We hire out field machines to rice growers on terraced hill land, where plots are small, flooded and reached over earth bunds.
We want a ride-on tracked rotary tiller that wades, and that survives customers who have never driven one.

1. 200 machines a year, at a build cost of about 9,000 US dollars each.
2. A 35 hp engine and 12 V electrics, like the rest of our fleet.
3. Till at least 1,100 mm wide in one pass and cover its own track marks. Depth can be set from 120 to 160 mm.
4. Wade through 300 mm of water and mud. With a 100 kg driver, mean ground pressure is at most 18 kPa. At least 150 mm is clear between the tracks.
5. Reach 4.5 km/h on a firm road, and climb and hold on a 20 degree ramp with the driver aboard.
6. At the end of a plot, turn to work back the way it came inside a 4 m circle, without churning the ground.
7. With 30 kg of mud stuck to them, the working parts lift at least 350 mm clear of the ground, for crossing bunds.
8. Fit our trailers: at most 3,300 mm long, 1,600 mm wide and 1,600 mm high, and at most 1,250 kg without the driver.
9. It can be worked from the seat or by someone standing on the bund. It stops if nobody is in control.
10. It takes the blades we stock: 30 x 10 mm shank, one M10 bolt, GB/T 5669. Wearing parts change with hand tools.
11. Openings in guards round the engine's moving parts follow ISO 13857.
12. The maker is a builder of small farm and site machines that welds, machines, folds and paints. Its suppliers cast, forge, press, mould plastic and rubber, extrude, cut gears, harden, and make electronics and hydraulics.

## Design

**Loads from mud and slope**

I take 1,100 kg for the machine and 100 kg for the driver: 11.8 kN. A 20 degree ramp needs 11.8 x sin 20 = 4.0 kN, plus about 1.2 kN of rolling drag. The worst blow is a buried root that stops the machine at the tracks' rated pull, 8.2 kN. Where the ground grips, the motors' 750 N m peak can make that 1.6 times as much.

**Standing and turning on soft ground**

1. **Tracks 350 mm wide.** The outer road wheels stand 1,100 mm apart, so the mean pressure is 11.8 kN / (2 x 0.35 x 1.1 m²) = 15.3 kPa. Tracks 250 mm wide would give 21.4 kPa and fail.

2. **The body slews on its tracks.** Tracks run against each other would also turn the machine, but they scrape a pit in wet soil. A slewing ring with its drive, lock and rotary joint adds about 53 kg, which the mass limit allows. The engine hangs out ahead of the ring and balances the tiller.

3. **A high, flat undercarriage.** Sloping legs carry four 80 x 40 x 4 cross beams whose undersides are 304 mm up. The travel motors are the lowest items between the tracks, at 188 mm. The deck's underside is at 420 mm, 25 mm over the track lugs, which keeps the seat low.

4. **Direct wheel motors.** Each 250 cc motor gives 470 N m on an eight-tooth sprocket of 114.6 mm pitch radius: 4.1 kN a side, 8.2 kN in all, against the 5.2 kN needed. At 118 rpm and 720 mm a turn, speed is 5.1 km/h. To hold on the ramp, each spring-applied brake needs about 230 N m. If one wheel station takes half the weight, each 6204 bearing sees 2.9 kN, under its static rating of about 6.5 kN.

5. **Slew drive and lock.** An 18-tooth pinion drives 72 teeth, so the 380 N m motor gives about 1,400 N m after losses. With some 900 kg above the ring on the ramp, that turns a centre of mass up to 0.46 m off the axis. The brake holds only 1,600 N m. A root at the tiller's end can bring 8.2 kN x 0.6 m = 4.9 kN m, so a 25 mm pin at 245 mm radius locks the body in line. It sees 20 kN, or 41 MPa in shear.

**Driving and lifting the tiller**

6. **Oil, not a shaft.** A driveshaft would have to pass from the engine under the driver and bend at the boom's pivot, which swings through 65 degrees. Two hoses do this. A 200 cc motor gives 430 N m at 300 rpm, or 13.5 kW. At an assumed 100 kJ per m³ of wet clay, 1.22 m x 0.16 m x 0.5 m/s takes 9.8 kW.

7. **One boom, not a three-point linkage.** Three links have six joints that wear in mud. The boom has one pivot, a 30 mm pin in two greased bushes. The price is that the tiller tilts as it rises.

8. **Two 50/30 cylinders.** Boom and tiller weigh an estimated 184 kg. With the mud, 214 kg x 9.81 x 0.55 m = 1,150 N m, against 1,700 N m on the cylinders' shortest arm of 78 mm.

9. **Gear case in the middle.** A side case would stand beyond the blades and foul the bund. Gears of 23, 37 and 23 teeth, module 5, put the motor 300 mm above the rotor, clear of the blades' 195 mm radius. At the 580 N m peak the tooth force is 10.1 kN, or about 200 MPa in bending.

10. **A share ahead of the case.** The innermost blades leave a strip about 100 mm wide, which an 84 mm share breaks. At 8.2 kN its 60 x 20 shank sees 8.2 kN x 291 mm / 11,900 mm³ = 200 MPa at the lower bolt hole. The solid 40 x 40 bar above it sees 121 MPa in torsion. At the motors' peak they reach about 320 and 193 MPa, where S355 this thick yields at 345 MPa, or 199 MPa in shear. A tube with a 4 mm wall would then see about 247 MPa in shear and fail. The solid bar and the shank aren't shown to hold either: the bar's bending, the welds and the machine's momentum have to be added to the sum before release.

11. **Depth by skids.** Bolted skids give five settings, 100 to 180 mm. A float valve lets the tiller ride on them, and a levelling board follows on its own hinge.

**Engine, controls and cost**

12. **Power is shared.** The rotor's 65 L/min at 16 MPa takes 17.3 kW, and both tracks at full rating another 11.6 kW. That is more than the engine's 25.7 kW, so the travel pumps swash back when it sags.

13. **Frame.** Two 50 x 50 x 4 rails in S355 carry the engine. At 3 g, 160 kg at 0.32 m and 16 kg at 0.7 m ahead of the deck give about 115 MPa at the bolt holes.

14. **Someone in control.** Nothing moves unless the seat is taken or the remote is armed. The remote's stop or a lost link stops the engine, and the brakes spring on. The controller's box is plastic, because metal would screen the aerial inside it.

15. **Cost.** At 200 a year I avoid press tools: the structure is stock tube and laser-cut plate. Both gear case halves come from one pattern, and one road wheel serves 24 places.

**Making**

- Tube frames: sawn and mitred. Hole saws notch the beams for the wheel hubs.
- Plate and sheet: laser-cut and folded; hood 1.5 mm, rear body 2 mm, console 3 mm.
- Ring seats, hub bores and pivot bores: cut after welding, which would pull them out of line.
- Wheels, sprockets and gear case: sand-cast ductile iron with 2 degrees of draft, then machined.
- Gears: 16MnCr5, hobbed and case-hardened. Lift pins, hitch pins and wheel axles: turned 42CrMo4.
- Blades: 42CrMo4, cut, bent, hardened and ground.
- Control box: moulded ASA, tapered 1 degree.
- Bought: engine, pumps, motors, valves, cylinders, ring, rotary joint, tracks, seat and coolers.

**Hoses and wiring**

- Six lines pass the rotary joint: four travel mains, brake and drain.
- The rotor's hoses cross just above the boom pivot, where they flex least.
- Looms run under the floor to a fuse box and controller on the console.

**Assembly and service**

1. Weld, machine and paint the undercarriage; fit bearings, motors, wheels and tracks.
2. Bolt on the ring, rotary joint and upper frame; fit slew drive, boom and cylinders.
3. Lower in the engine with its pumps; add radiator, guards, exhaust and battery.
4. Add tanks, rear body, console, seat and hood.
5. Build gear case and rotor on the bench, raise them into the tiller frame, and pin it to the boom.

Each blade comes off with one M10 screw. Skids and share unbolt, and the hood tips forward.

**Check against the brief**

1. Cost: not costed. Item 15 serves it, but parts and hours must be priced against the 9,000 dollars before release.
2. 35 hp, 12 V: met, 25.7 kW.
3. Width: met, 1,220 mm over the blades against 1,150 mm over the tracks. Depth: met, 100 to 180 mm.
4. Pressure: met as a mean, 15.3 kPa, or 17.2 kPa if the roll-over frame brings the machine up to 1,250 kg. Clearance: met, 188 mm. Wading: to be tested; the deck stays dry, but motors, hubs and rotary joint rely on their seals.
5. Speed: met, 5.1 km/h. Ramp: the pull suffices; brakes and tipping are to be tested.
6. Turning: met. In every pose the leveller's corner stays within 1.87 m of the axis, a 3.74 m circle.
7. Lift: met. The share's tip, the lowest point, rises to 430 mm.
8. Size: met. Length is 2,893 mm, or 3,005 mm with the leveller floated up; width 1,406 mm; height 1,420 mm with the hood shut. Mass: estimated at 1,100 kg, to be weighed with the roll-over frame and the added guards on. Size must then be measured again with that frame folded.
9. Control: not shown. An empty seat or a lost link stops the machine, but nothing in the model notices an armed remote that is laid down. The remote needs a hold-to-run switch; control from seat and bund is then to be tested.
10. Blades: met. The sockets are broached to 31 x 11 mm, because rolled 30 x 10 mm bar can measure 30.75 x 10.5 mm, and 30 x 10 mm sockets would leave even a full-size shank no play. The screws are M10 x 30: socket wall, 10 mm thick shank and lock nut take 4.5 + 10 + 11.4 = 25.9 mm, so an M10 x 25 would end inside the nut. Hand tools: met for blades, skids and share, which unbolt; still to be tried on tracks, sprockets and the pressed-in bearings and bushes.
11. Guards: missed. The 8 mm slots meet the standard, but the 12 mm gap round the engine and alternator is only about 60 mm from the belt, where at least 100 mm is asked for. The underside is open to shed mud, so a hand can reach the crank pulley from below too. Both openings must be guarded before release. At 60 mm a gap of 8 mm would do, but the engine needs room to move on its mounts: how far it moves has to be worked out first, and with it a floor that fits round the sump and still sheds mud. Cooling and mud build-up must then be tested.
12. Maker: met for welding, machining, folding, painting, castings and gears. Laser cutting, tube bending, zinc plating, the wound flap springs and the spun silencer cone are on neither list, so the buyer must say who does them.

Weak spots, of which I accept only the first:
- Rotor and tracks can't both work at full rating.
- The oil tank holds only 28 L, so oil temperature needs a heat balance against the 8 kW cooler and a long hot test.
- The silencer's first vibration, estimated at 87 Hz, must be checked against 58 Hz of firing.
- After a half turn with the idlers out, the tiller clears the tracks by an estimated 27 mm. Play and flex in ring and boom have to be worked out against that.

One more I don't accept: there is no roll-over frame. One that folds down for the trailer, within the 150 kg left under the mass limit, must be added and tested before release, and the risk assessment must settle slope limits and use of the lap belt. For the frame, the loads of a roll-over, the feet that take them and the fold past the seat have to be worked out. The model still lacks the guards for both openings by the belt and crank pulley, the remote's hold-to-run switch and the roll-over frame.

design.py (build123d, millimetres) builds the pieces and their assembly, and ends with product, the parts list, where each made piece names the folder of its shop programs. Its other words: bodies: what moves as one, the first standing still; joins: how the copies of a body hold; joints: a tree, each at 0 in the pose drawn; stops: copies that meet at the end of a range; loops: pins that close a linkage; couples: gears, screws, belts and cables; springs: their two ends; cables: drawn only; order: each copy with the way it comes from, and how far; show: about six seconds of the product at work; digs: goes into the ground; carries: the load of its use; yearly: how many are made in a year; spec: the ratings, loads, sizes and flows of such a product; drives: what moves each axis; tools: tool points with their payload. Part 1 of 6:

FILE: design.py
"""Amphibious tracked rotary tiller, 35 hp. x runs to the rear, y to the machine's right; the origin is on the floor under the slewing axis."""

import math
from functools import cache

from build123d import *


SIDES = (-1, 1)  # left, right
PITCH = {3: 0.5, 4: 0.7, 6: 1, 8: 1.25, 10: 1.5, 12: 1.75, 14: 2, 16: 2, 20: 2.5}  # ISO 261 coarse
CLEAR = {3: 3.4, 4: 4.5, 6: 6.6, 8: 9, 10: 11, 12: 13.5, 16: 17.5}  # ISO 273 clearance holes
HEXAGON = {6: (10, 4, 5.2), 8: (13, 5.3, 6.8), 10: (16, 6.4, 8.4), 12: (18, 7.5, 10.8), 14: (21, 8.8, 12.8), 16: (24, 10, 14.8), 20: (30, 12.5, 18)}  # flats, head, nut
CIRCLIP = {22: (21, 1.2, 2.8, 4.2), 25: (23.9, 1.2, 3, 4.4), 30: (28.6, 1.5, 3.5, 5), 32: (30.3, 1.5, 3.6, 5.2)}  # DIN 471: groove, thickness, back, lug
RIVET_NUT = {4: (6, 7, 4.7, 4.5, 8), 6: (9, 11, 7.2, 6.5, 11.5), 8: (11, 13, 9, 8, 14), 10: (13, 15, 11, 10, 16.5)}  # hole, head, neck, thread length, length when set
COUNTERSINK, SPRING_WASHER, NYLON_WASHER = (CLEAR[10], 22.4), (8.4, 16, 0.5), (4.3, 9, 0.8)  # ISO 10642 M10, DIN 137 M8, M4
EDGE_BREAK = 0.3  # brushed or milled off the cut edges that a hand meets; pieces under 300 long are tumbled instead

# Tracks and running gear
TRACK_W, TRACK_PITCH, TRACK_LINKS, GAUGE = 350, 90, 38, 800
BELT_T, LUG_H, GUIDE_H, WHEEL_SINK = 18, 22, 24, 0.3  # the wheels press into the rubber
DRIVE_HOLE = (44, 32)  # along and across the track
WHEEL_D, WHEEL_PITCH = 130, 275
WHEEL_Z = LUG_H + BELT_T + WHEEL_D / 2
WHEEL_XS = [k * WHEEL_PITCH for k in range(-2, 3)]
SPROCKET_X, SPROCKET_Z, SPROCKET_D, SPROCKET_TEETH = 650, 250, 210, 8
SPROCKET_T, SPROCKET_TIP, SPROCKET_HUB, SPROCKET_BORE, SPROCKET_KEY = 24, 121, (72, 50), (45, 40), (12, 25.3)  # the motor's 1:10 taper, with a DIN 6885 keyway
RUN_Z = SPROCKET_Z + SPROCKET_D / 2
IDLER_X, IDLER_D = -678, 170
IDLER_Z = RUN_Z - IDLER_D / 2
CARRIER_X, CARRIER_Z = 250, RUN_Z - WHEEL_D / 2
WHEEL_BEARING, WHEEL_SEAL, WHEEL_SEAL_FACE = (20, 47, 14), (30, 47, 10), 40  # 6204 and its cassette seal
HUB_D, HUB_BORE, HUB_SEAT, HUB_L, HUB_SHOULDER, BEARING_FLOAT = 60, 40, WHEEL_BEARING[1] - 0.01, 88, 14, 0.15
WHEEL_SEAT = HUB_SHOULDER + WHEEL_BEARING[2]  # from the track's middle to a wheel's boss
WHEEL_BOSS, WHEEL_WEB, WHEEL_HUB, WHEEL_RIM = 17, 25, 33, 48  # heights along the axle
WHEEL_COLLAR, GUIDE_PLAY = (45, 13), 4  # the collar runs in the hub's mouth as a labyrinth
AXLE_END = WHEEL_SEAT + WHEEL_HUB + 22
DRAFT, CAST_FILLET, PRESS, KEY_PLAY = 2, 2.5, 0.02, 0.08  # degrees; a casting's inside corners; what a bearing's seat is under size, and a hub's keyway over size (D10)

# Undercarriage frame
BEAM, BEAM_HALF, BEAM_MITRE = (60, 60, 4), 576, 35
BEAM_Z = WHEEL_Z + BEAM[1] / 2
BEAM_TOP = WHEEL_Z + BEAM[1]
CROSS, CROSS_Z = (80, 40, 4), 324
CROSS_XS = [(k + 0.5) * WHEEL_PITCH for k in range(-2, 2)]
LEG_Y = GAUGE / 2 - BEAM[0] / 2
LEG_SLOPE = 45
LEG_L = (CROSS_Z - BEAM_Z) / math.sin(math.radians(LEG_SLOPE))
CROSS_HALF = LEG_Y - LEG_L * math.cos(math.radians(LEG_SLOPE))
SLEEVE, SLEEVE_X, POST_XS = (70, 70, 4), (-560, -30), (-500, -90)
SLIDE_END, FISHMOUTH, GUIDE_X, GUIDE_SLOT_X, GUIDE_SLOT = -110, 12, -410, -430, (85, 16.5)
BOLT_TUBE = (16, 2.5)  # takes an M10 bolt's squeeze inside a hollow section
SLEEVE_HOLE = (BOLT_TUBE[0] + 0.2, 21)  # chamfered for a weld that is dressed flush
SLIDE_CAP_T, NUT_PLATE_T, TENSION_BOLT = 10, 20, (20, 130)
CARRIER_T, CARRIER_Y, CARRIER_H = 10, 312, 180  # the plate that carries both travel motors
COVER_T, COVER_ROOM, COVER_BEND, COVER_REACH = 6, 69, 20, 45  # boxes the carrier's two ears in, over and behind the motors
TRAVEL_PILOT, TRAVEL_PCD = 108, 147.6  # wheel motor flange
RING_PLATE_D, RING_PLATE_T, RING_PILOT, PILOT_PLAY = 390, 20, 2, 0.05  # the ring sits in recesses that are milled after welding
RING_PLATE_Z = CROSS_Z + CROSS[1] / 2
RING_Z = RING_PLATE_Z + RING_PLATE_T - RING_PILOT

# Slewing gear
RING_OD, RING_RACE, RING_H, RING_STEP = 420, 356, 50, 10
RING_INNER_PCD, RING_OUTER_PCD, RING_BOLTS = 325, 392, 8
INNER_SEAT, OUTER_SEAT = (RING_RACE + PILOT_PLAY, 276), (RING_OD + PILOT_PLAY, 350)
SLEW_MODULE, RING_TEETH, PINION_TEETH = 4, 72, 18
PINION_X = SLEW_MODULE * (RING_TEETH - PINION_TEETH) / 2
SWIVEL_D, SWIVEL_FLATS, SWIVEL_PCD = 70, 56, 116
PAD_T = 15
SAE_A_PILOT, SAE_A_PCD = 82.55, 106.4  # SAE A motor flange
MOTOR_SHAFT, MOTOR_KEY, MOTOR_SHOULDER, GEAR_HUB = 32, (10, 19.3), 30, 48  # DIN 6885 keyway
SLEW_VALVE, SLEW_VALVE_BOLTS = (80, 35, 47), [(-28, 62, -174), (28, 62, -174)]  # on the motor's port face
LOCK_RADIUS, LOCK_ANGLE, LOCK_PIN, LOCK_NOSE, LOCK_BOLT, LOCK_FLANGE_T = 245, 225, 25, 40, 42, 12
LOCK_STROKE, LOCK_DEPTH, LOCK_SOCKET, LOCK_MOUTH = 25, 19, (50, 47), (26, 32)  # the socket's outside and height, its bore and countersink
SENSOR, SENSOR_NOSE = (18, 36), 20  # M18 x 1

# Upper frame
DECK_Z, DECK_T, DECK_X, DECK_WINDOW_HALF = RING_Z + RING_H + RING_STEP - RING_PILOT, 15, (-400, 480), 270  # it stiffens the rails from the engine to the boom
DECK_DRAINS = [(x, y) for x in (-185, 185) for y in (-290, 290)]
RAIL, RAIL_X, FRAME_HALF = (50, 50, 4), (-1200, 505), 360
FRAME_LOW = DECK_Z + DECK_T
FRAME_Z, FRAME_TOP = FRAME_LOW + RAIL[1] / 2, FRAME_LOW + RAIL[1]
RAIL_Y, FRAME_INNER = FRAME_HALF - RAIL[0] / 2, FRAME_HALF - RAIL[0]
MEMBER_XS = (-1175, -380, -235, 235, 460)
RAIL_BOLT_Y, RAIL_HOLE_XS = 344, [-158 + 26 * k for k in range(4)]
FRONT_BAR, FRONT_BAR_D, FRONT_BAR_L, NOSE_T = (-1245, 490), 25, 860, 10
COLLAR = (25, 40, 16)  # DIN 705 A

# Engine, pumps and cooling
FLYWHEEL_X, CRANK_Z, BELL_D, BELL_PCD = -450, 615, 356, 333.4  # SAE 5 flywheel housing
BELL_REGISTER, PLATE_SPIGOT, FLYWHEEL_PILOT = 314.32, (314.2, 5), (80, 4)  # these centre the pump and its coupling on the crankshaft
FOOT_XS, FOOT_Y, FOOT_T, MOUNT_Y, MOUNT_H = (-750, -505), 185, 8, 235, 40
FOOT_HOLES = [(x, z) for x in (-23, 23) for z in (65, 110)]
PUMP_PLATE_D, PUMP_PLATE_T, SAE_B_PILOT, SAE_B_BOLTS = 370, 15, 101.6, 146  # SAE B pump flange
RADIATOR_X, RADIATOR_BOLT_XS, RADIATOR_HALF = (-1130, -1065), (-1100, -1050), 250
COOLER_BOLTS = [(y, z) for y in (-215, 215) for z in (600, 900)]
GUARD_X, GUARD_Z, GUARD_T, GUARD_SEAM, GUARD_RELIEF = (-1095, -925), (495, 1050), 2, 2, 5  # two halves box in the fan and its belt
GUARD_EDGE = [(147, 678), (107, 873), (117, 873), (117, 992), (82, 992)]  # y and z; it leaves crankcase, head and rocker cover room to move on the mounts
GUARD_NOTCHES = [(141, 197, 688, 827, 28), (132, 225, 705, 855, 74)]  # mouth, reach, bottom, top and corner: round the injection pump on the left and the alternator on the right
GUARD_STEPS = [(-1025, 535), (-942, 568)]  # x and z; the halves slide in over the radiator's left bracket and the hood's stay
GUARD_SLOT, GUARD_SLOT_AT, GUARD_SLOT_PITCH = (76, 8), (-980, 197), 14  # too narrow for a finger, ISO 13857
GUARD_BOLTS = [(-1080, 660), (-1080, 960)]  # x and z on the radiator's sides
CLEANER, CLEANER_D, CLEANER_POST_X, CLEANER_POST_T = (-440, 748), 200, -850, 6
CLEANER_X, CLEANER_BAND, CLEANER_FOOT_Z, CLEANER_BOLT = (-960, -720), -812, 640, 27
INTAKE_X, INTAKE_Z, INTAKE_D = -615, 950, 60
EXHAUST_X, EXHAUST_Z, MANIFOLD_Y, EXHAUST_FLANGE_T, EXHAUST_BOLTS = -755, 880, 205, 8, 80
SILENCER_Y, SILENCER_D, SILENCER_Z, SILENCER_CAP_T, EXHAUST_PIPE = 400, 108, (1020, 1280), 2, (38, 2)
SILENCER_RINGS, SILENCER_BAFFLE = (1095, 1205), 1149  # heights of its inner walls
SILENCER_CONE, CONE_BEND = (18, 30, 1.5), 4  # its top's rise, skirt and thickness
BRACE_Y, BRACE_Z, BRACE_W, BRACE_T, BRACE_BOLTS = 165, 795, 60, 5, 60  # they lift the stack's first mode to 87 Hz, over the 58 at which the engine fires

# Hood
HOOD_X, HOOD_HALF, HOOD_T = (-1207, -436), 315, 1.5
HOOD_LOW, HOOD_CREASE, HOOD_TOP, HOOD_TOP_HALF = 503, 1025, 1115, 295
HOOD_WINDOW = (-990, -955, 950)  # front edge below, front edge above, top
HOOD_SLOT, HOOD_SLOT_X, HOOD_SLOT_Z, HOOD_SLOT_PITCH, HOOD_SLOTS = (152, 11), -1082, 560, 37, 10
HOOD_OPEN, HOOD_LUG_T, HOOD_REST_T, HOOD_KNOB = 70, 6, 4, (-475, 40)
STAY_FOOT, STAY_TOP, STAY_PAD, STAY_POST_T = (-970, 535), (-1185, 625), (40, 130, 15), 12

# Console
CONSOLE_T, CONSOLE_HALF, CONSOLE_X, CONSOLE_TOP = 3, 328, (-432, -230, 106), 1130
CONSOLE_INNER = CONSOLE_HALF - CONSOLE_T
CONSOLE_BOLT_XS = (-405, -245, -85, 65)
SILL_Z, FLOOR_Z = 645, 700
ARM_Y, ARM_Z, ARM_END, ARM_END_Y = -165, (995, 1120), 180, -262
FLOOR_BOLTS, FLOOR_LEDGE = [(-209, -100), (-209, 260), (-150, 306), (60, 306), (60, -145)], (40, -180, 90)
BANK_BOLTS = [(-188, 1028), (-109, 1007), (158, 1028)]
MANIFOLD_AT, MANIFOLD_BOLT, MANIFOLD_PORTS = (-45, -262), 58, (-29, -10)
FILTER_AT, SEPARATOR_AT, FILTER_BOLT = (-270, 885), (-275, 610), 20  # y and z on the bulkhead
LEVER_X, LEVER_Z, LEVER_D, LEVER_SWING = -333, 1150, 14, 15
LEVER_YS = [(k + 0.5) * 44 for k in range(-2, 2)]
LEVER_STEM, LEVER_GRIP = 34, (22, 60)
LEVER_VALVE_BOLTS = [(x, y) for x in (-32, 32) for y in (-106, 106)]
STRAIGHT_LEVER = [(0, 0, LEVER_STEM - 18), (0, 0, 238)]
BENT_LEVER = [(0, 0, LEVER_STEM - 18), (0, 0, 62), (34, 0, 162), (208, 0, 232)]
LEVER_BEND = 45
HAND_RAIL_X, HAND_RAIL_YS, HAND_RAIL_H, HAND_RAIL_D, HAND_RAIL_BEND = -400, (-220, 300), 108, 22, 35
HAND_RAIL_PAD = (44, 6)
MIRROR_AT, THROTTLE_AT = (-315, 300), (95, -295)
DASH_SWITCHES = {"Stop button": (-60, 1060), "Key switch": (40, 1060), "Slew switch": (140, 1060), "Lamp switch": (220, 1060), "Float switch": (280, 1060),
                 "Battery isolator": (130, 790), "Main breaker": (130, 845)}  # y and z
WARNING_LAMPS = [(y, 985) for y in (190, 230, 270)]  # oil pressure, coolant, charge
LOCK_OUT_AT, LOCK_OUT = (-70, 870), (40, 90, 50)  # y and z on the bulkhead
LASHING_RING = (-412, 1100)
FUSE_BOX_AT, FUSE_BOX_BOLT, FUSE_BOX_SPIGOT = (60, 900), 62, (35, 8)
BOX_AT, BOX, BOX_WALL = (-370, -286), (106, 74, 123), 3
BOX_GASKET, BOX_GAP = (5, 3), 2  # the foam's width and thickness, and what it is squeezed to
BOARD, BOARD_T, BOARD_HOLES, BOARD_Z = (88, 100), 1.6, (78, 90), 62
BOARD_PLUGS = {"supply": (-26, -42), "coils": (8, -42), "dash": (20, 44), "seat": (2, 44), "sensors": (-12, 44), "receiver": (38, 6)}
CARRIER_SHEET, CARRIER_WALL_Y, CARRIER_BOLT, BOX_SCREW_Y, STANDOFF_L = 2, 4, (28, -14), 17, 8
LOOM_Y, LOOM_HOLE, LEAD_HOLE, COOLER_HOSE_HOLE, COOLER_HOSE_AT = -14, 26, 12, 40, (-285, 532)
ENGINE_LOOM_HOLE, ENGINE_LOOM_AT = 16, (260, 800)
BATTERY, BATTERY_AT, TRAY_T, BATTERY_BOLT = (242, 175, 190), (-66, 208), 4, 131  # L2 case
BATTERY_BLOCK = (19.6, 24, 12)

# Rear body, tanks and seat
BODY_X, BODY_T, BODY_TOP, BODY_LOW = (110, 505, 565), 2, 990, 487
LAMP_PANEL_X, LAMP_PANEL_LOW, BODY_KNEE, EDGE_STRIP = 550, 848, 796, (25, 3)
BODY_SLOT, BODY_SLOT_XS, BODY_SLOT_Z, BODY_SLOT_PITCH = (118, 11), (228, 387), 628, 36
LAMP, LAMP_Y, LAMP_Z, LAMP_BOLT = (108, 84, 14), 258, 915, 35
TANK_X, TANK_Y, TANK_T, TANK_BASE_T, TANK_PAD = (120, 450), (140, 325), 3, 4, (40, 15)
TANK_LOW = FRAME_TOP + TANK_BASE_T
TANK_TOP = BODY_TOP - BODY_T - TANK_PAD[1]
TANK_BOLTS = [(160, RAIL_BOLT_Y), (410, RAIL_BOLT_Y), (468, 200)]
TANK_PORT, PORT_BOSS = (232, 530), (52, 36, 15)
SUCTION_Z, SUCTION_BOSS, SUCTION_BORE = 540, (80, 60, 20), 33  # M60 x 2 takes a tank-mounted strainer for all three pumps
PLUG_BOSS, TANK_DRAIN, TANK_BAFFLE, STRAINER = (30, 16, 14), (380, 190), (355, 690), (56, 220)  # M16 x 1.5; the baffle's rear edge and height
OIL_LEVEL, CASE_DRAIN, FUEL_LEVEL = (410, 900), (330, 800), (360, BODY_SLOT_Z)  # in the tanks' right walls; the fuel's reserve is seen through a slot
FILLER_AT, FILLER_D, FILLER_THREAD, FILLER_H = (250, 283), 60, 56, 49
RETURN_AT, RETURN_BORE, RETURN_PCD, RETURN_RING_T = (-228, 772), 64, 120, 10
SEAT_BOLTS = [(x, y) for x in (170, 420) for y in (-235, 235)]
SEAT_RAIL_X, SEAT_RAIL_Y, SEAT_RAIL_H, SEAT_RAIL_D, SEAT_RAIL_BEND, SEAT_POST_X = (197, 540), 305, 138, 18, 30, 490
CUSHION = [(125, 170, 1048, 1085), (150, 200, 1032, 1100), (200, 215, 1030, 1112), (400, 215, 1030, 1110), (490, 205, 1030, 1098), (520, 180, 1040, 1082)]  # x, half width, bottom, top
BACK_FOOT, BACK_LEAN, BELT_ANCHORS = (462, 1112), 31, [(510, s * 224, 1074) for s in SIDES]
BACKREST = [(0, 190, 25), (20, 215, 36), (120, 212, 38), (230, 175, 38), (305, 145, 36), (325, 115, 24)]  # height, half width, half thickness
SHELL_SEAM, SHELL_T, SHELL_SCREWS = -10, 3, [(127, 75), (88, 270)]  # the screws' half span and height

# Lift
PIVOT, PIVOT_D, PIVOT_TUBE_D, PIVOT_BUSH = (535, 480), 30, 60, (38, 30, 46, 4)
PIVOT_BOSS, KEEPER_HOLE = (66, 62, 20), 8.4  # diameter, flats and thickness; a cross bolt keeps the pin from turning in the cheeks
ANCHOR_CAP, ANCHOR_CAP_BOLT = (96, 15), 32  # the anchor pin lifts out of two capped slots, with both cylinders on it
BOOM_SENSOR, SENSOR_TAB_T = (557, 562), 5  # it sees the boom from 37 degrees up
ANCHOR, ROD_PIN, CYLINDER_Y, CYLINDER_PIN = (225, 620), (684, 588), 75, 25
CYLINDER_CLOSED, CYLINDER_STROKE, CYLINDER_EYE, CYLINDER_PORTS = 348, 150, 30, (55, 241)
BOOM_Y, BOOM_T, BOOM_COVER_T, BOOM_FLOOR_Z, CHEEK_Y, CHEEK_T = 91, 12, 6, 456, 108, 15
HITCH_PINS, HITCH_D, LUG_Y = [(827, 396), (865, 486)], 22, 104  # category 1 pins
PIN_PLAY, PIN_END_PLAY, SPACER_TUBE = 0.5, 0.8, (33.7, 4)

# Tiller, in its own frame: the origin is on the rotor's axis
ROTOR_X, ROTOR_Z, TILLER_PITCH, BLADE_SWING = 1081, 196, 11, 195
TILLER_HALF, PLATE_T, SIDE_T = 632, 8, 10
BAR, BAR_X, BAR_Z, WING_X = (40, 40, 4), 150, 222, -115  # behind the tracks the front bar steps back, clear of their lugs
BAR_TOP = BAR_Z + BAR[1] / 2
SHIELD_T, SHIELD_GAP, SHIELD_Z, DOUBLER = 3, 56, BLADE_SWING + 35, (125, 6)
SIDE_BOLTS = [(-52, 162), (2, 173), (62, 163), (86, 182)]
HUB_PLUG = (0, 30)  # each rotor hub is filled with oil here
SKID_BOLTS, SKID_T, SKID_STEP, SKID_LOW = [(-85, 0), (85, 0)], 6, 20, -95  # five settings, 100 to 180 deep
SKID_FOOT, RUNNER_W, RUNNER_NOSE, RUNNER_TAIL = (-90, -6), 70, (80, 30), (150, 11)  # length and rise; the tail lies flat at full depth
SHARE, SHARE_TIP, SHARE_RAKE, SHARE_BEVEL, SHARE_LAND = (95, 84, 10), (-140, -171), 28, 25, 2  # breaks the strip under the gear case
SHANK_T, SHANK_X, SHANK_BOLTS = 20, (-198, -138), [(-168, 120), (-168, 180)]
SHARE_LUG_T, HITCH_BAR_CORNER = 12, 2.5  # the share's lugs stand on solid square bar, EN 10059, with fillets of 10 outside and 6 across their ends
SHANK_ROOM = SHANK_T + 0.2  # the painted shank slides in between the lugs' bare faces, and its bolts draw them shut
GEAR_MODULE, GEAR_TEETH, IDLER_TEETH, GEAR_W, IDLER_W, BACKLASH = 5, 23, 37, 30, 34, 0.4
GEAR_CENTRES = GEAR_MODULE * (GEAR_TEETH + IDLER_TEETH) / 2
CASE_ROOM, CASE_WALL, CASE_RIM, CASE_RIM_T = (68, 103), 7, 27, 14  # room round the outer gears and round the idler
CASE_DEPTH, CASE_FLOOR, CASE_FACE, CASE_BOLT_OUT, CASE_BOSS, MOTOR_BOSS = 26, 34, 54, 18, 104, 130
CASE_RIM_HOLE = (8, 9)  # the rim's tapped and dowel holes, and their countersink on the outside
ROTOR_BEARING, CASE_SEAL, HUB_SEAL, IDLER_BEARING = (45, 85, 19), (45, 62, 10), (55, 85, 12), (40, 68, 19)  # 6209, cassette seals, 32008
IDLER_SHIM, LEVEL_PLUG, DRAIN_PLUG = (40, 50, 1), 81, (0, -CASE_ROOM[0] - CASE_WALL, 22)  # DIN 988; the oil's level over the rotor's axis
IDLER_RIB, IDLER_PIN_L, SHAFT_KEY = 4, 64, (14, 9, 45, 5.5, 26.3)  # DIN 6885
SHAFT_SHOULDER, SOCKET_FACE, SHAFT_END, SHAFT_HEX = 58, 60, 110, 36
WRAP_GUARD, STUB_FLANGE, HUB_NOSE = (118, 109, 42), (83, 6), (100, 14)  # a cup over the case's boss and a flange in the hub's mouth keep straw off the seals
ROTOR_TUBE, ROTOR_Y, ROTOR_HUB, ROTOR_HUB_PCD = (76, 5), (66, 579), (130, 42), 108
BLADES, BLADE_Y, BLADE_PITCH, BLADE_STEP = 13, 96, 39, 5 * 360 / 13  # each half rotor
BLADE_T, BLADE_SHANK, BLADE_BOLT_R, BLADE_SWEEP, BLADE_BEND, BLADE_BEND_R = 8, 29.5, 74, 50, 70, 25
BLADE_KNEE, BLADE_ARM, BLADE_W, BLADE_TIP, BLADE_BEVEL, BLADE_LAND = 127.5, 40, 40, 27, 25, 1.5
HOLDER, HOLDER_CORNER, HOLDER_R = (40, 20, 4.5), 8, (30, 98)  # broached square inside to 31 x 11, for a GB/T 5669 shank of 30 x 10
MOTOR_L, SLEW_MOTOR_L, MOTOR_PORT = 255, 215, (25, 215)
BRACKET_T = 12
FLAP_HINGE, FLAP_TUBE, FLAP_ROD_D, FLAP_T, FLAP_HANG, FLAP_OPEN = (178, 190), (21.3, 2.3), 16, 3, 18, 72.7
FLAP_CREASE, FLAP_SKIRT, FLAP_LIP = 150, (108, -15), (40, 48)  # it is creased round the blades' path; length and angle of what follows
FLAP_HALF = TILLER_HALF - 2
STRUT_Y, STRUT_TOP, STRUT_FOOT, STRUT_D, STRUT_BLOCK = 470, (212, 248), (178, 15), 10, (25, 20)  # the foot is along and off the flap
STRUT_SPRING = (2, 16, 48, 235)  # wire, outside, coils, free length
STRUT_FACE, STRUT_SHOULDER, STRUT_THREAD = 26, 10, 24  # from a rod to the face of its block, the screw's shoulder, the rod's upper thread
LEVELLER_AT, LEVELLER_SLOPE, LEVELLER_HALF, LEVELLER_L, LEVELLER_TUBE, LEVELLER_BEND = (1325, 465), 50, 415, 235, (27, 3), 60
LEVELLER_CROSS, LEVELLER_ARM_Y = (30, 30, 3), 180
GUIDE_ROD, GUIDE_ROD_AT, GUIDE_COLLAR_X, GUIDE_COLLAR_T, GUIDE_COLLAR_END = (20, 5, 290), (462, 40), 85, 20, 26
LEVELLER_BAR, BOARD_HALF, BOARD_END, BOARD_RIB_T = (40, 40, 3), 675, 420, 6
ROD_PAD, STRAP_W = (70, 28, 6), 100
LINK_PINS, LINK_EYE, LEVELLER_RISE = [(150, 320), (280, 300)], 28, 40  # a slot in its mast lets the leveller float so many degrees
LINK_SLEEVE, LINK_WASHER = (17.2, 2.3, 13), (13, 24, 2.5)  # the bolts are tight on sleeves, which turn and slide in the plates; ISO 7089


def turn(point, degrees, about=(0, 0)):
    c, s = math.cos(math.radians(degrees)), math.sin(math.radians(degrees))
    x, y = point[0] - about[0], point[1] - about[1]
    return (about[0] + c * x - s * y, about[1] + s * x + c * y)


def polar(radius, degrees, about=(0, 0)):
    return turn((about[0] + radius, about[1]), degrees, about)


def heading(a, b):
    return math.degrees(math.atan2(b[1] - a[1], b[0] - a[0]))


def circle_of(diameter, count, start=45, about=(0, 0)):
    return [polar(diameter / 2, start + k * 360 / count, about) for k in range(count)]


def on_tiller(point):
    """A point of the machine's side view, in the tiller's frame."""
    return turn((point[0] - ROTOR_X, point[1] - ROTOR_Z), -TILLER_PITCH)


def on_flap(point):
    """A point along and off the flap, in the tiller's frame."""
    x, z = turn(point, FLAP_HANG - 90)
    return (FLAP_HINGE[0] + x, FLAP_HINGE[1] + z)


def lift_at(length):
    """The boom's angle when the cylinders are so long."""
    a, b = math.dist(PIVOT, ANCHOR), math.dist(PIVOT, ROD_PIN)
    return heading(PIVOT, ANCHOR) - heading(PIVOT, ROD_PIN) - math.degrees(math.acos((a * a + b * b - length * length) / (2 * a * b)))


def case_bolts():
    """The rim holes down one side of the gear case, from the bottom up."""
    low, mid = (r + CASE_BOLT_OUT for r in CASE_ROOM)
    lean = math.degrees(math.asin((mid - low) / GEAR_CENTRES))
    flank = [polar(low, lean, (0, 2 * GEAR_CENTRES)), polar(mid, lean, (0, GEAR_CENTRES))]
    along = [tuple(a + f * (b - a) for a, b in zip(*flank)) for f in (0.3, 0.72)]
    return [polar(low, -66), polar(low, -12), (along[1][0], 2 * GEAR_CENTRES - along[1][1]), along[1], along[0], polar(low, 58, (0, 2 * GEAR_CENTRES))]


CASE_BOLTS = case_bolts()
CASE_BRACKET_BOLTS = CASE_BOLTS[3:5]
CASE_DOWEL = (CASE_ROOM[1] + CASE_BOLT_OUT, GEAR_CENTRES)
LOCK_AT, REVERSE_LOCK_AT = circle_of(2 * LOCK_RADIUS, 2, LOCK_ANGLE)
HOME_AT = polar((LOCK_MOUTH[1] + LOCK_SOCKET[0]) / 4, LOCK_ANGLE - 180, REVERSE_LOCK_AT)  # the home sensor stands over the rim of the free socket
LOCK_BOLTS = circle_of(2 * LOCK_BOLT, 2, 90)
PLATE_VENTS = circle_of(270, 4, 0)  # they air and drain the flywheel housing
STRUT_L = math.dist(on_flap(STRUT_FOOT), STRUT_TOP)
STRUT_ROD_L = round(STRUT_L) + 36
GUIDE_REACH = math.dist(GUIDE_ROD_AT, (LEVELLER_HALF, 0))
RISEN_PIN = turn(LINK_PINS[0], -LEVELLER_RISE, STRUT_TOP)  # the link's front pin, seen from the risen leveller
LINK_SLOT_END = (RISEN_PIN[0] + math.sqrt(math.dist(*LINK_PINS) ** 2 - (RISEN_PIN[1] - LINK_PINS[1][1]) ** 2), LINK_PINS[1][1])
CYLINDER_OUT = math.dist(ANCHOR, ROD_PIN) - CYLINDER_CLOSED
LIFT_RANGE = [math.trunc(10 * lift_at(CYLINDER_CLOSED + out)) / 10 for out in (CYLINDER_STROKE, 0)]  # the ends of the stroke are the stops
CHEEK_TOP = ANCHOR[1] + (CYLINDER_PIN + PIN_PLAY) / 2
STAY_L = math.dist(STAY_FOOT, STAY_TOP)
STAY_STROKE = math.dist(STAY_FOOT, turn(STAY_TOP, HOOD_OPEN, FRONT_BAR)) - STAY_L
HAND_RAIL = [(0, HAND_RAIL_YS[0], 0), (0, HAND_RAIL_YS[0], HAND_RAIL_H), (0, HAND_RAIL_YS[1], HAND_RAIL_H), (0, HAND_RAIL_YS[1], 0)]
SEAT_RAIL = [(x, s * SEAT_RAIL_Y, z) for s in SIDES for x, z in [(SEAT_RAIL_X[0], 0), (SEAT_RAIL_X[0], SEAT_RAIL_H), (SEAT_RAIL_X[1], SEAT_RAIL_H)][::-s]]
LEVELLER_BOW = [(LEVELLER_L, -LEVELLER_HALF, 0), (0, -LEVELLER_HALF, 0), (0, LEVELLER_HALF, 0), (LEVELLER_L, LEVELLER_HALF, 0)]
EXHAUST_BEND = 76
EXHAUST_ELBOW = [(0, MANIFOLD_Y + EXHAUST_FLANGE_T, EXHAUST_Z), (0, SILENCER_Y, EXHAUST_Z), (0, SILENCER_Y, SILENCER_RINGS[0] + 20)]
TAIL_PIPE = [(0, 0, SILENCER_RINGS[1] - 20 - SILENCER_Z[1]), (0, 0, 72), (-38, 0, 126)]


# Sketches and features that many pieces share
CUT = Mode.SUBTRACT
UP = (Align.CENTER, Align.CENTER, Align.MIN)


def outline(*corners):
    """A polygon through (x, y) or (x, y, corner radius)."""
    ends = []
    for k, corner in enumerate(corners):
        here, before, after = (Vector(*c[:2]) for c in (corner, corners[k - 1], corners[(k + 1) % len(corners)]))
        if len(corner) < 3 or not corner[2]:
            ends.append([here])
            continue
        a, b = (before - here).normalized(), (after - here).normalized()
        half = math.radians(a.get_angle(b)) / 2
        leg = corner[2] / math.tan(half)
        ends.append([here + a * leg, here + (a + b).normalized() * (corner[2] / math.sin(half) - corner[2]), here + b * leg])
    return joined(ends)


def joined(ends):
    """The face inside a run of points and three-point arcs, joined by straight lines."""
    edges = []
    for k, end in enumerate(ends):
        if len(end) == 3:
            edges.append(Edge.make_three_point_arc(*end))
        if (end[-1] - ends[(k + 1) % len(ends)][0]).length > 1e-6:
            edges.append(Edge.make_line(end[-1], ends[(k + 1) % len(ends)][0]))
    return face_up(Wire(edges))


def face_up(wire):
    face = Face(wire)
    return face if face.normal_at().Z > 0 else -face


def wrap(*circles):
    """A band laid anticlockwise round circles (x, y, radius); a negative radius is a hollow, 0 a corner."""
    normals = [heading(a, b) - math.degrees(math.acos((a[2] - b[2]) / math.dist(a[:2], b[:2]))) for a, b in zip(circles, [*circles[1:], circles[0]])]
    ends = []
    for k, (x, y, r) in enumerate(circles):
        sweep = (normals[k] - normals[k - 1]) % 360 - 360 * (r < 0)
        ends.append([Vector(*polar(r, normals[k - 1] + f * sweep, (x, y))) for f in ((0, 0.5, 1) if r else (0,))])
    return joined(ends)


def folded(points, thickness, radius):
    """The section of a bent sheet: one face runs through the points, and the metal lies to its left."""
    ways = [Vector(b[0] - a[0], b[1] - a[1]).normalized() for a, b in zip(points, points[1:])]
    near, far = [], []
    for k, point in enumerate(points):
        a, b = ways[max(k - 1, 0)], ways[min(k, len(ways) - 1)]
        shift = Vector(-a.Y - b.Y, a.X + b.X) * (thickness / (1 + a.dot(b)))
        bend = a.cross(b).Z
        radii = (0, 0) if abs(bend) < 1e-9 else (radius + thickness, radius) if bend > 0 else (radius, radius + thickness)
        near.append((*point, radii[0]))
        far.append((point[0] + shift.X, point[1] + shift.Y, radii[1]))
    return outline(*near, *far[::-1])


def rectangle(x0, x1, y0, y1, radius=0):
    return outline((x0, y0, radius), (x1, y0, radius), (x1, y1, radius), (x0, y1, radius))


def half_section(*steps):
    """Half the section of a round piece through (diameter, z), to revolve about z."""
    return Plane.XZ * outline(*[(d / 2, *rest) for d, *rest in steps])


def both_ends(*steps):
    """The steps of a round piece that is the same at both ends."""
    return [*steps, *[(d, -z) for d, z in steps[::-1]]]


def box_section(width, height, wall):
    """Hollow section to EN 10219."""
    return Face(rectangle(-width / 2, width / 2, -height / 2, height / 2, 2 * wall).outer_wire(),
                [rectangle(wall - width / 2, width / 2 - wall, wall - height / 2, height / 2 - wall, wall).outer_wire()])


def ring_section(outside, bore=0):
    return Face(Wire.make_circle(outside / 2), [Wire.make_circle(bore / 2)] if bore else [])


def teeth(module, count, backlash, tip=1, root=1.25):
    """Involute teeth of 20 degrees with the root fillets that a hob leaves, the first on +x."""
    pitch, slope, nose = module * count / 2, math.radians(20), 0.2 * module
    base, top, deep = pitch * math.cos(slope), pitch + tip * module, root * module - nose
    involute = lambda r: math.tan(a := math.acos(min(base / r, 1))) - a
    land = math.pi * module / 4 + backlash / 2 - deep * math.tan(slope) - nose / math.cos(slope)
    fillet = []  # radius, and angle from the tooth's middle
    for a in map(math.radians, (0, 30, 50, 62, 70)):
        down = deep + nose * math.cos(a)
        aside = down * math.tan(a)
        fillet.append((math.hypot(aside, pitch - down), math.pi / count - math.atan(aside / (pitch - down)) + (aside - land - nose * math.sin(a)) / pitch))
    radii = [fillet[-1][0] + (top - fillet[-1][0]) * (k / 5) ** 1.5 for k in range(1, 6)]
    flank = [fillet[-1], *[(r, (math.pi * module / 2 - backlash) / (2 * pitch) + involute(pitch) - involute(r)) for r in radii]]
    edges = []
    for k in range(count):
        at = lambda r, a, tooth=k: polar(r, tooth * 360 / count + math.degrees(a))
        edges += [Edge.make_spline([at(r, s * a) for r, a in curve]) for s in SIDES for curve in (fillet, flank)]
        edges.append(Edge.make_three_point_arc(at(top, -flank[-1][1]), at(top, 0), at(top, flank[-1][1])))
        edges.append(Edge.make_three_point_arc(at(*fillet[0]), at(fillet[0][0], math.pi / count), at(fillet[0][0], -fillet[0][1], k + 1)))
    return face_up(Wire.combine(edges)[0])


def centre_line(points, radius):
    """Straights through the points, with a bend at each corner."""
    points, edges = [Vector(*p) for p in points], []
    last = points[0]
    for before, here, after in zip(points, points[1:], points[2:]):
        a, b = (before - here).normalized(), (after - here).normalized()
        half = math.radians(a.get_angle(b)) / 2
        leg = radius / math.tan(half)
        edges += [Edge.make_line(last, here + a * leg), Edge.make_three_point_arc(here + a * leg, here + (a + b).normalized() * (radius / math.sin(half) - radius), here + b * leg)]
        last = here + b * leg
    return Wire([*edges, Edge.make_line(last, points[-1])])


def bent_stock(points, radius, outside, bore=0, mode=Mode.ADD):
    start = Plane(points[0], z_dir=Vector(*points[1]) - Vector(*points[0]))
    sweep(start * ring_section(outside, bore), path=centre_line(points, radius), mode=mode)


def block(x0, x1, y0, y1, z0, z1, radius=0, along=Axis.Z, mode=Mode.ADD):
    (x0, x1), (y0, y1), (z0, z1) = sorted((x0, x1)), sorted((y0, y1)), sorted((z0, z1))
    box = Solid.make_box(x1 - x0, y1 - y0, z1 - z0, Plane((x0, y0, z0)))
    add(box.fillet(radius, box.edges().filter_by(along) if along else box.edges()) if radius else box, mode=mode)


def barrel(diameter, start, end, mode=Mode.ADD):
    way = Vector(*end) - Vector(*start)
    add(Solid.make_cylinder(diameter / 2, way.length, Plane(start, z_dir=way)), mode=mode)


def holes(diameter, points, way=(0, 0, -1), depth=None):
    """Holes from each point along way; without a depth they go through a wall that the point lies on or in."""
    way = Vector(*way)
    back, on = (0, depth) if depth else (20, 20)
    add([Solid.make_cylinder(diameter / 2, back + on, Plane(Vector(*p) - way * back, z_dir=way)) for p in points], mode=CUT)


def sunk_holes(sizes, points, wall, way=(0, 0, -1)):
    """Holes (diameter, head) with a 90 degree countersink, through one wall."""
    hole, head = sizes[:2]
    tool = Solid.revolve(half_section((0, 0), (head, 0), (hole, (head - hole) / 2), (hole, wall + 1), (0, wall + 1)), 360, Axis.Z)
    add([Plane(p, z_dir=way).location * tool for p in points], mode=CUT)


def break_edges(stock, wall, size):
    """Chamfers the cut outline and openings of a sheet or tube on both faces of its wall. A size of 0 leaves it as cut."""
    if size:
        normals = {}
        for face in stock.faces():
            for edge in face.edges():
                normals.setdefault(edge, []).append(face.normal_at(edge @ 0.5))
        sharp = [edge for edge, pair in normals.items() if pair[0].dot(pair[-1]) < 0.7]
        chamfer([edge for edge in sharp if not edge.is_closed and abs(edge.length - wall) > 0.001], size)


def across(y):
    """A sketch plane for the side view (x, z), which extrudes toward -y."""
    return Plane.XZ.offset(-y)


def hexagon(flats, low, high, chamfer_low=True):
    """A hexagon with its corners turned off at 30 degrees."""
    corner = flats / math.cos(math.pi / 6)
    drop = (corner - flats) / 2 * math.tan(math.pi / 6)
    prism = Solid.extrude(Pos(0, 0, low) * outline(*circle_of(corner, 6, 0)), (0, 0, high - low))
    foot = [(flats * 0.99, low), (corner * 1.01, low + drop * 1.1)] if chamfer_low else [(corner * 1.01, low)]
    add(prism & Solid.revolve(half_section((0, low), *foot, (corner * 1.01, high - drop * 1.1), (flats * 0.99, high), (0, high)), 360, Axis.Z))


# Standard parts
@cache
def make_bolt(size, length):  # ISO 4017
    with BuildPart() as bolt:
        hexagon(HEXAGON[size][0], 0, HEXAGON[size][1], chamfer_low=False)
        revolve(half_section((0, 0), (size, 0), (size, 0.6 - length), (size - 1.2, -length), (0, -length)), Axis.Z)
    return bolt.part


@cache
def make_cap_screw(size, length):  # ISO 4762
    head = {10: 16, 12: 18}[size]
    with BuildPart() as screw:
        revolve(half_section((0, size), (head - 2, size), (head, size - 1), (head, 0), (size, 0), (size, 0.6 - length), (size - 1.2, -length), (0, -length)), Axis.Z)
        with BuildSketch(Plane.XY.offset(size)):
            RegularPolygon(round(0.8 * size) / 2, 6, major_radius=False)
        extrude(amount=-0.55 * size, mode=CUT)
    return screw.part


@cache
def make_sunk_screw(size, length):  # ISO 10642
    head = COUNTERSINK[1]
    with BuildPart() as screw:
        revolve(half_section((0, 0), (head, 0), (size, (size - head) / 2), (size, 1 - length), (size - 2, -length), (0, -length)), Axis.Z)
        with BuildSketch():
            RegularPolygon(0.3 * size, 6, major_radius=False)
        extrude(amount=-0.44 * size, mode=CUT)
    return screw.part


@cache
def make_rivet_nut(size, wall):  # as set, flush with the wall's face at z = 0
    hole, head, neck, threaded, long = RIVET_NUT[size]
    collar = 1.3 * hole
    with BuildPart() as nut:
        revolve(half_section((neck, 0), (head, 0), (hole, (hole - head) / 2), (hole, -wall), (collar, -wall), (collar, -wall - 1.5), (hole - 0.1, -wall - 1.5), (hole - 0.1, -long),
                             (size, -long), (size, threaded - long), (neck, threaded - long)), Axis.Z)
    return nut.part


@cache
def make_washer(sizes):
    bore, outside, thickness = sizes
    with BuildPart() as washer:
        extrude(ring_section(outside, bore), thickness)
    return washer.part


@cache
def make_pan_screw(size, length):  # ISO 7045
    head, high = {3: (5.6, 2.4), 4: (8, 3.1)}[size]
    with BuildPart() as screw:
        revolve(half_section((0, high), (0.6 * head, high), (head, 0.45 * high), (head, 0), (size, 0), (size, -length), (0, -length)), Axis.Z)
        for x, y in ((0.25, 0.06), (0.06, 0.25)):
            block(-x * head, x * head, -y * head, y * head, 0.4 * high, high, mode=CUT)
    return screw.part


@cache
def make_nut(size, style="plain"):  # ISO 4032; "thin": ISO 4035; "lock": ISO 7040
    flats, _, high = HEXAGON[size]
    high = size / 2 if style == "thin" else high
    with BuildPart() as nut:
        hexagon(flats, 0, high)
        if style == "lock":
            with Locations((0, 0, high)):
                Cone(0.47 * flats, 0.4 * flats, 0.3 * size, align=UP)
        holes(size, [(0, 0, 0)], (0, 0, 1), 2 * size)
    return nut.part


@cache
def make_bearing_ring(sizes, outer):
    bore, outside, width = sizes
    race = bore + 0.32 * (outside - bore)
    with BuildPart() as ring:
        extrude(ring_section(outside, race + 0.6) if outer else ring_section(race, bore), width)
        chamfer([e for e in ring.edges().filter_by(GeomType.CIRCLE) if abs(2 * e.radius - (outside if outer else bore)) < 0.01], 0.5)
    return ring.part


@cache
def make_taper_ring(outer):  # 32008; the cone carries the rollers and their cage
    bore, outside, width = IDLER_BEARING
    with BuildPart() as ring:
        if outer:
            revolve(half_section((56.5, 0), (outside - 2, 0), (outside, 1), (outside, 14.5), (63.6, 14.5)), Axis.Z)
        else:
            revolve(half_section((bore, 0.2), (50, 0.2), (50, 2), (57.3, 2), (63.9, 15.5), (54, 15.5), (54, width), (bore + 2, width), (bore, width - 1)), Axis.Z)
    return ring.part


@cache
def make_seal(sizes):  # a cassette whose lips run inside it on a hardened sleeve; the air side is at z = 0; case and sleeve are drawn as one
    shaft, bore, width = sizes
    with BuildPart() as seal:
        revolve(half_section((shaft, 0.5), (shaft + 1, 0), (bore - 5, 0), (bore - 5, 2), (bore - 4, 2), (bore - 4, 0), (bore - 1.2, 0), (bore, 0.7), (bore, width - 0.7), (bore - 1.2, width),
                             (shaft + 5, width), (shaft + 5, width - 2), (shaft + 3, width - 2), (shaft + 3, width), (shaft + 1, width), (shaft, width - 0.5)), Axis.Z)
    return seal.part


@cache
def make_grommet(hole, wall):  # the wall lies under z = 0
    bore, lip = hole - 4, hole + 1.6
    with BuildPart() as grommet:
        revolve(half_section((bore, 1.5), (hole + 4, 1.5, 1), (hole + 4, 0), (hole, 0), (hole, -wall), (lip, -wall), (hole, -wall - 2), (bore, -wall - 2)), Axis.Z)
    return grommet.part


@cache
def make_circlip(shaft):  # DIN 471
    groove, thickness, back, lug = CIRCLIP[shaft]
    with BuildPart() as clip:
        with BuildSketch():
            with Locations((0, 0.2 * back)):
                Circle(groove / 2 + 0.8 * back)
            add(rectangle(-6, 6, -groove / 2 - lug, 0, 1))
            Circle(groove / 2, mode=CUT)
            add(rectangle(-2, 2, -groove, 0), mode=CUT)
            with Locations([(4 * s, -groove / 2 - lug + 2.2) for s in SIDES]):
                Circle(1, mode=CUT)
        extrude(amount=thickness)
    return clip.part


@cache
def make_dowel():  # ISO 2338 8 x 20
    with BuildPart() as dowel:
        Cylinder(4, 20, align=UP)
        chamfer(dowel.edges().filter_by(GeomType.CIRCLE), 0.8)
    return dowel.part


@cache
def make_shaft_key():  # DIN 6885 A
    with BuildPart() as key:
        with BuildSketch():
            SlotOverall(SHAFT_KEY[2], SHAFT_KEY[0])
        extrude(amount=SHAFT_KEY[1])
    return key.part


@cache
def make_shoulder_screw():  # ISO 7379 10 x 10, M8
    with BuildPart() as screw:
        revolve(half_section((0, 7), (15, 7), (16, 6.5), (16, 0), (9.97, 0), (9.97, -10), (8, -10), (8, -23), (0, -23)), Axis.Z)
        with BuildSketch(Plane.XY.offset(7)):
            RegularPolygon(2.5, 6, major_radius=False)
        extrude(amount=-4, mode=CUT)
    return screw.part


@cache
def make_pivot_bush():
    seat, length, flange, flange_t = PIVOT_BUSH
    outside = seat + 2 * PRESS  # r7, as sold for an H7 seat
    with BuildPart() as bush:
        revolve(half_section((PIVOT_D, flange_t), (flange, flange_t), (flange, 0), (outside, 0), (outside, flange_t - length + 0.6), (outside - 1.2, flange_t - length), (PIVOT_D, flange_t - length)), Axis.Z)
    return bush.part


@cache
def make_grease_nipple():  # DIN 71412 A, M8 x 1
    with BuildPart() as nipple:
        hexagon(9, 0, 3, chamfer_low=False)
        revolve(half_section((2.5, -5.5), (8, -5.5), (8, 0), (6, 0), (6, 3), (4.9, 4.4), (4.9, 5.8), (6.5, 6.8), (6.5, 7.9), (3.2, 10.5), (0, 10.5), (0, 0), (2.5, 0)), Axis.Z)
    return nipple.part


@cache
def make_proximity_sensor():  # with its jam nut, which bears on z = 0
    with BuildPart() as sensor:
        barrel(SENSOR[0], (0, 0, -SENSOR_NOSE), (0, 0, SENSOR[1] - SENSOR_NOSE))
        hexagon(24, 0, 4)
    return sensor.part


@cache
def make_standoff():
    with BuildPart() as standoff:
        extrude(ring_section(4.2, 3), STANDOFF_L)
    return standoff.part


# Undercarriage
def track_loop(out):
    return wrap((WHEEL_XS[0], WHEEL_Z, WHEEL_D / 2 + out), (WHEEL_XS[-1], WHEEL_Z, WHEEL_D / 2 + out), (SPROCKET_X, SPROCKET_Z, SPROCKET_D / 2 + out), (IDLER_X, IDLER_Z, IDLER_D / 2 + out))

@cache
def make_track():
    cord = SPROCKET_TEETH * TRACK_PITCH / (2 * math.pi) - SPROCKET_D / 2  # the steel cords lie on the sprocket's pitch circle
    line = track_loop(cord).outer_wire()
    start = line.param_at_point((SPROCKET_X + SPROCKET_D / 2 + cord, SPROCKET_Z))

    def links(phase):  # x runs along the track, y inward from its inner face
        spots = [(start + (k + phase) / TRACK_LINKS) % 1 for k in range(TRACK_LINKS)]
        return [Pos(line.position_at(s)) * Rot(0, 0, heading((0, 0), tuple(line.tangent_at(s)))) * Pos(0, cord) for s in spots]

    with BuildPart() as lug:
        for y, long, wide in ((6 - BELT_T, 46, TRACK_W - 4), (-BELT_T - LUG_H, 20, TRACK_W - 24)):
            with BuildSketch(across(y)):
                Rectangle(long, wide)
        loft(ruled=True)
    with BuildPart() as guide:
        inner = DRIVE_HOLE[1] / 2 + 2
        extrude(Pos(0, 0, inner) * outline((-19, -6), (19, -6), (9, GUIDE_H), (-9, GUIDE_H)), WHEEL_SEAT + WHEEL_BOSS - GUIDE_PLAY - inner)
        mirror(about=Plane.XY)
    with BuildPart() as track:
        with BuildSketch():
            add(track_loop(BELT_T))
            add(track_loop(-WHEEL_SINK), mode=CUT)
        extrude(amount=TRACK_W / 2, both=True)
        with Locations(links(0.5)):
            add([lug.part, guide.part])
        with Locations(links(0)):
            Box(DRIVE_HOLE[0], 3 * BELT_T, DRIVE_HOLE[1], mode=CUT)
        split(bisect_by=Plane.XZ, keep=Keep.BOTTOM)  # the lugs flatten on the ground
    return track.part


def wheel_section(diameter, stock=0):
    """A dished wheel; stock is what its casting carries on the turned faces."""
    lean, boss, bore = 2 * math.tan(math.radians(DRAFT)), WHEEL_SEAL[0], WHEEL_BEARING[0]
    dish = [(diameter - 14, WHEEL_RIM + stock), (diameter - 14 - lean * (WHEEL_RIM + stock - WHEEL_WEB), WHEEL_WEB, 4), (44 + lean * (WHEEL_HUB + stock - WHEEL_WEB), WHEEL_WEB, 4), (44, WHEEL_HUB + stock)]
    if stock:
        return [(0, -stock), (boss + 2 * stock, -stock), (WHEEL_COLLAR[0] + 5 * stock, WHEEL_BOSS - stock, 3), (diameter + 2 * stock + lean * (WHEEL_RIM - WHEEL_BOSS), WHEEL_BOSS - stock),
                (diameter + 2 * stock, WHEEL_RIM + stock), *dish, (0, WHEEL_HUB + stock)]
    return [(bore, 0.5), (bore + 1, 0), (boss - 1.2, 0), (boss, 1), (boss, WHEEL_COLLAR[1]), WHEEL_COLLAR, (WHEEL_COLLAR[0], WHEEL_BOSS), (diameter - 2, WHEEL_BOSS), (diameter, WHEEL_BOSS + 1),
            (diameter, WHEEL_RIM - 1), (diameter - 2, WHEEL_RIM), *dish, (bore, WHEEL_HUB)]


@cache
def make_road_wheel():
    with BuildPart() as wheel:
        revolve(half_section(*wheel_section(WHEEL_D)), Axis.Z)
    return wheel.part


@cache
def make_idler_wheel():
    with BuildPart() as wheel:
        revolve(half_section(*wheel_section(IDLER_D)), Axis.Z)
    return wheel.part


@cache
def make_wheel_hub():  # its K7 seats are bored in line after welding
    seat, shoulder, end = HUB_SEAT, HUB_SHOULDER - BEARING_FLOAT, HUB_L / 2
    with BuildPart() as hub:
        revolve(half_section(*both_ends((HUB_BORE, shoulder), (seat, shoulder), (seat, end - 0.6), (seat + 1.2, end), (HUB_D - 1, end), (HUB_D, end - 0.5))), Axis.Z)
        barrel(8, (0, 0, 0), (HUB_D / 2, 0, 0), CUT)  # M8 x 1 for the grease nipple
    return hub.part


@cache
def make_wheel_axle():
    seat, neck = WHEEL_BEARING[0], WHEEL_SEAT + WHEEL_HUB - 2
    with BuildPart() as axle:
        revolve(half_section(*both_ends((0, AXLE_END), (13, AXLE_END), (16, AXLE_END - 1.5), (16, neck + 4), (13, neck + 4), (13, neck), (seat - 1, neck), (seat - 0.04, neck - 1),
                                        (seat - 0.04, WHEEL_SEAT + 1), (seat + 0.01, WHEEL_SEAT), (seat + 0.01, HUB_SHOULDER), (25, HUB_SHOULDER))), Axis.Z)
    return axle.part


def sprocket_casting(stock=0):
    """The sprocket as it leaves the sand; it parts in its middle plane."""
    root, corners = SPROCKET_D / 2, []
    foot = math.degrees(math.asin(16 / root))
    for k in range(SPROCKET_TEETH):
        at = k * 360 / SPROCKET_TEETH
        corners += [[Vector(*turn((SPROCKET_TIP, s * 7), at))] for s in SIDES]
        corners.append([Vector(*polar(root, at + a)) for a in (foot, 180 / SPROCKET_TEETH, 360 / SPROCKET_TEETH - foot)])
    lean = 2 * math.tan(math.radians(DRAFT))
    hub, high = SPROCKET_HUB[0], SPROCKET_HUB[1] / 2 + stock
    with BuildPart() as wheel:
        extrude(joined(corners), SPROCKET_T / 2, taper=DRAFT)
        revolve(half_section((0, 6), (176, 6, 4), (180, 20), (0, 20)), Axis.Z, mode=CUT)
        revolve(half_section((0, 0), (hub + 16, 0), (hub + 16, 6), (hub + lean * (high - 6), 6, 4), (hub, high), (0, high)), Axis.Z)
        mirror(about=Plane.XY)
    return wheel.part


@cache
def make_sprocket():
    with BuildPart() as sprocket:
        add(sprocket_casting())
        end = SPROCKET_HUB[1] / 2
        revolve(half_section((0, -end), (SPROCKET_BORE[0], -end), (SPROCKET_BORE[1], end), (0, end)), Axis.Z, mode=CUT)
        keyway(SPROCKET_KEY, SPROCKET_HUB[1])
    return sprocket.part


def mitred(length, start, end):
    """Cuts a tube along x off at 0 and at length; each cut leans by its angle from square, seen along y."""
    for x, angle, way in ((0, start, -1), (length, end, 1)):
        split(bisect_by=Plane((x, 0, 0), z_dir=(way, 0, -way * math.tan(math.radians(angle)))), keep=Keep.BOTTOM)


@cache
def make_track_beam():
    with BuildPart() as beam:
        extrude(Plane.YZ.offset(-BEAM[1]) * box_section(*BEAM), 2 * BEAM_HALF + 2 * BEAM[1])
        mitred(2 * BEAM_HALF, BEAM_MITRE, -BEAM_MITRE)
        holes(HUB_D + 0.4, [(BEAM_HALF + x, -BEAM[0], WHEEL_Z - BEAM_Z) for x in WHEEL_XS], (0, 1, 0), 2 * BEAM[0])
    return beam.part


@cache
def make_cross_beam():
    with BuildPart() as beam:
        extrude(Plane.YZ.offset(-CROSS[1]) * box_section(*CROSS), 2 * CROSS_HALF + 2 * CROSS[1])
        mitred(2 * CROSS_HALF, -LEG_SLOPE / 2, LEG_SLOPE / 2)
    return beam.part


@cache
def make_leg():
    with BuildPart() as leg:
        extrude(Plane.YZ.offset(-CROSS[1]) * box_section(*CROSS), LEG_L + 2 * CROSS[1])
        mitred(LEG_L, LEG_SLOPE, LEG_SLOPE / 2)
    return leg.part


@cache
def make_tensioner_post():
    with BuildPart() as post:
        extrude(box_section(*BEAM), IDLER_Z - SLEEVE[1] / 2 - BEAM_TOP)
    return post.part


@cache
def make_carrier_post():
    with BuildPart() as post:
        extrude(box_section(*BEAM), CARRIER_Z - HUB_D / 2 + FISHMOUTH - BEAM_TOP)
        barrel(HUB_D, (0, -BEAM[0], CARRIER_Z - BEAM_TOP), (0, BEAM[0], CARRIER_Z - BEAM_TOP), CUT)
    return post.part


@cache
def make_tensioner_tube():
    with BuildPart() as tube:
        extrude(Plane.YZ.offset(SLEEVE_X[0]) * box_section(*SLEEVE), SLEEVE_X[1] - SLEEVE_X[0])
        holes(10.5, [(GUIDE_X, -SLEEVE[0], 0)], (0, 1, 0), 2 * SLEEVE[0])
    return tube.part


@cache
def make_nut_plate():
    with BuildPart() as plate:
        extrude(rectangle(-SLEEVE[0] / 2, SLEEVE[0] / 2, -SLEEVE[1] / 2, SLEEVE[1] / 2, 8), NUT_PLATE_T)
        holes(TENSION_BOLT[0], [(0, 0, 0)])
    return plate.part


@cache
def make_guide_spacer():
    with BuildPart() as spacer:
        extrude(ring_section(BOLT_TUBE[0], BOLT_TUBE[0] - 2 * BOLT_TUBE[1]), SLEEVE[0] / 2 - SLEEVE[2] - 0.15, both=True)
    return spacer.part


@cache
def make_idler_slide():
    start = IDLER_X + HUB_D / 2 - FISHMOUTH
    with BuildPart() as slide:
        extrude(Plane.YZ.offset(start) * box_section(*BEAM), SLIDE_END - start)
        barrel(HUB_D, (IDLER_X, -BEAM[0], 0), (IDLER_X, BEAM[0], 0), CUT)
        with BuildSketch(Plane.XZ):
            with Locations((GUIDE_SLOT_X, 0)):
                SlotOverall(*GUIDE_SLOT)
        extrude(amount=BEAM[0], both=True, mode=CUT)
    return slide.part


@cache
def make_slide_cap():
    with BuildPart() as cap:
        extrude(rectangle(-28, 28, -28, 28, 6), SLIDE_CAP_T)
    return cap.part


@cache
def make_motor_carrier(edge=EDGE_BREAK):
    front, half = CROSS_XS[-1] + CROSS[0] / 2 - SPROCKET_X, CARRIER_H / 2
    with BuildPart() as carrier:
        extrude(folded([(half, CARRIER_Y), (front, CARRIER_Y), (front, -CARRIER_Y), (half, -CARRIER_Y)], CARRIER_T, 15), half, both=True)
        extrude(Plane.XZ * outline((front, 35 - half), (front + 50, 35 - half, 30), (-30, -half, 60), (half, -half, half - 1), (half, half, half - 1), (front, half)), CARRIER_Y, both=True, mode=Mode.INTERSECT)
        extrude(Plane.YZ.offset(front) * outline((-250, -half), (250, -half), (135, 25, 30), (-135, 25, 30)), CARRIER_T, mode=CUT)
        for s in SIDES:
            holes(TRAVEL_PILOT + 0.4, [(0, s * CARRIER_Y, 0)], (0, 1, 0))
            holes(CLEAR[12], [(x, s * CARRIER_Y, z) for x, z in circle_of(TRAVEL_PCD, 4)], (0, 1, 0))
        break_edges(carrier, CARRIER_T, edge)
    return carrier.part


@cache
def make_carrier_cover(edge=EDGE_BREAK):
    front, half = CROSS_XS[-1] + CROSS[0] / 2 + CARRIER_T - SPROCKET_X, CARRIER_Y - CARRIER_T
    with BuildPart() as cover:
        extrude(Plane.XZ * folded([(front, COVER_ROOM), (COVER_ROOM, COVER_ROOM), (COVER_ROOM, -COVER_REACH)], COVER_T, COVER_BEND), half, both=True)
        for s in SIDES:
            block(COVER_REACH, CARRIER_H, s * (GAUGE - TRACK_W - 40) / 2, s * half, COVER_REACH, CARRIER_H, mode=CUT)  # the track passes here
            extrude(outline((front, s * (half - 18)), (front + 18, s * half), (front, s * half)), CARRIER_H, mode=CUT)  # clears the carrier's bend
        break_edges(cover, COVER_T, edge)
    return cover.part


def ring_plate_blank():
    extrude(wrap((*REVERSE_LOCK_AT, 32), (0, 0, RING_PLATE_D / 2), (*LOCK_AT, 32), (0, 0, RING_PLATE_D / 2)), RING_PLATE_T)
    holes(SWIVEL_D + 6, [(0, 0)])
    holes(LOCK_MOUTH[0], [LOCK_AT, REVERSE_LOCK_AT])  # mud falls through the sockets


@cache
def make_ring_plate():
    with BuildPart() as plate:
        ring_plate_blank()
        extrude(Pos(0, 0, RING_PLATE_T) * ring_section(*INNER_SEAT), -RING_PILOT, mode=CUT)
        holes(12, circle_of(RING_INNER_PCD, RING_BOLTS, 22.5))
        holes(10, circle_of(SWIVEL_PCD, 4))
    return plate.part


@cache
def make_lock_socket():
    outside, high = LOCK_SOCKET
    with BuildPart() as socket:
        extrude(ring_section(outside), high)
        sunk_holes(LOCK_MOUTH, [(0, 0, high)], high)
    return socket.part


@cache
def make_slew_lock():  # it stands on the deck at z = 0
    with BuildPart() as lock:
        extrude(wrap((*LOCK_BOLTS[0], 13), (0, 0, 30), (*LOCK_BOLTS[1], 13), (0, 0, 30)), LOCK_FLANGE_T)
        holes(50, [(0, 0)])
        revolve(half_section((LOCK_PIN + 0.1, -DECK_T), (LOCK_NOSE - 2, -DECK_T), (LOCK_NOSE, 1 - DECK_T), (LOCK_NOSE, 0), (56, 0), (56, 62, 4), (0, 62),
                             (0, 18 + LOCK_STROKE), (44, 18 + LOCK_STROKE), (44, 8), (LOCK_PIN + 0.1, 8)), Axis.Z)
        holes(CLEAR[10], LOCK_BOLTS)
    return lock.part
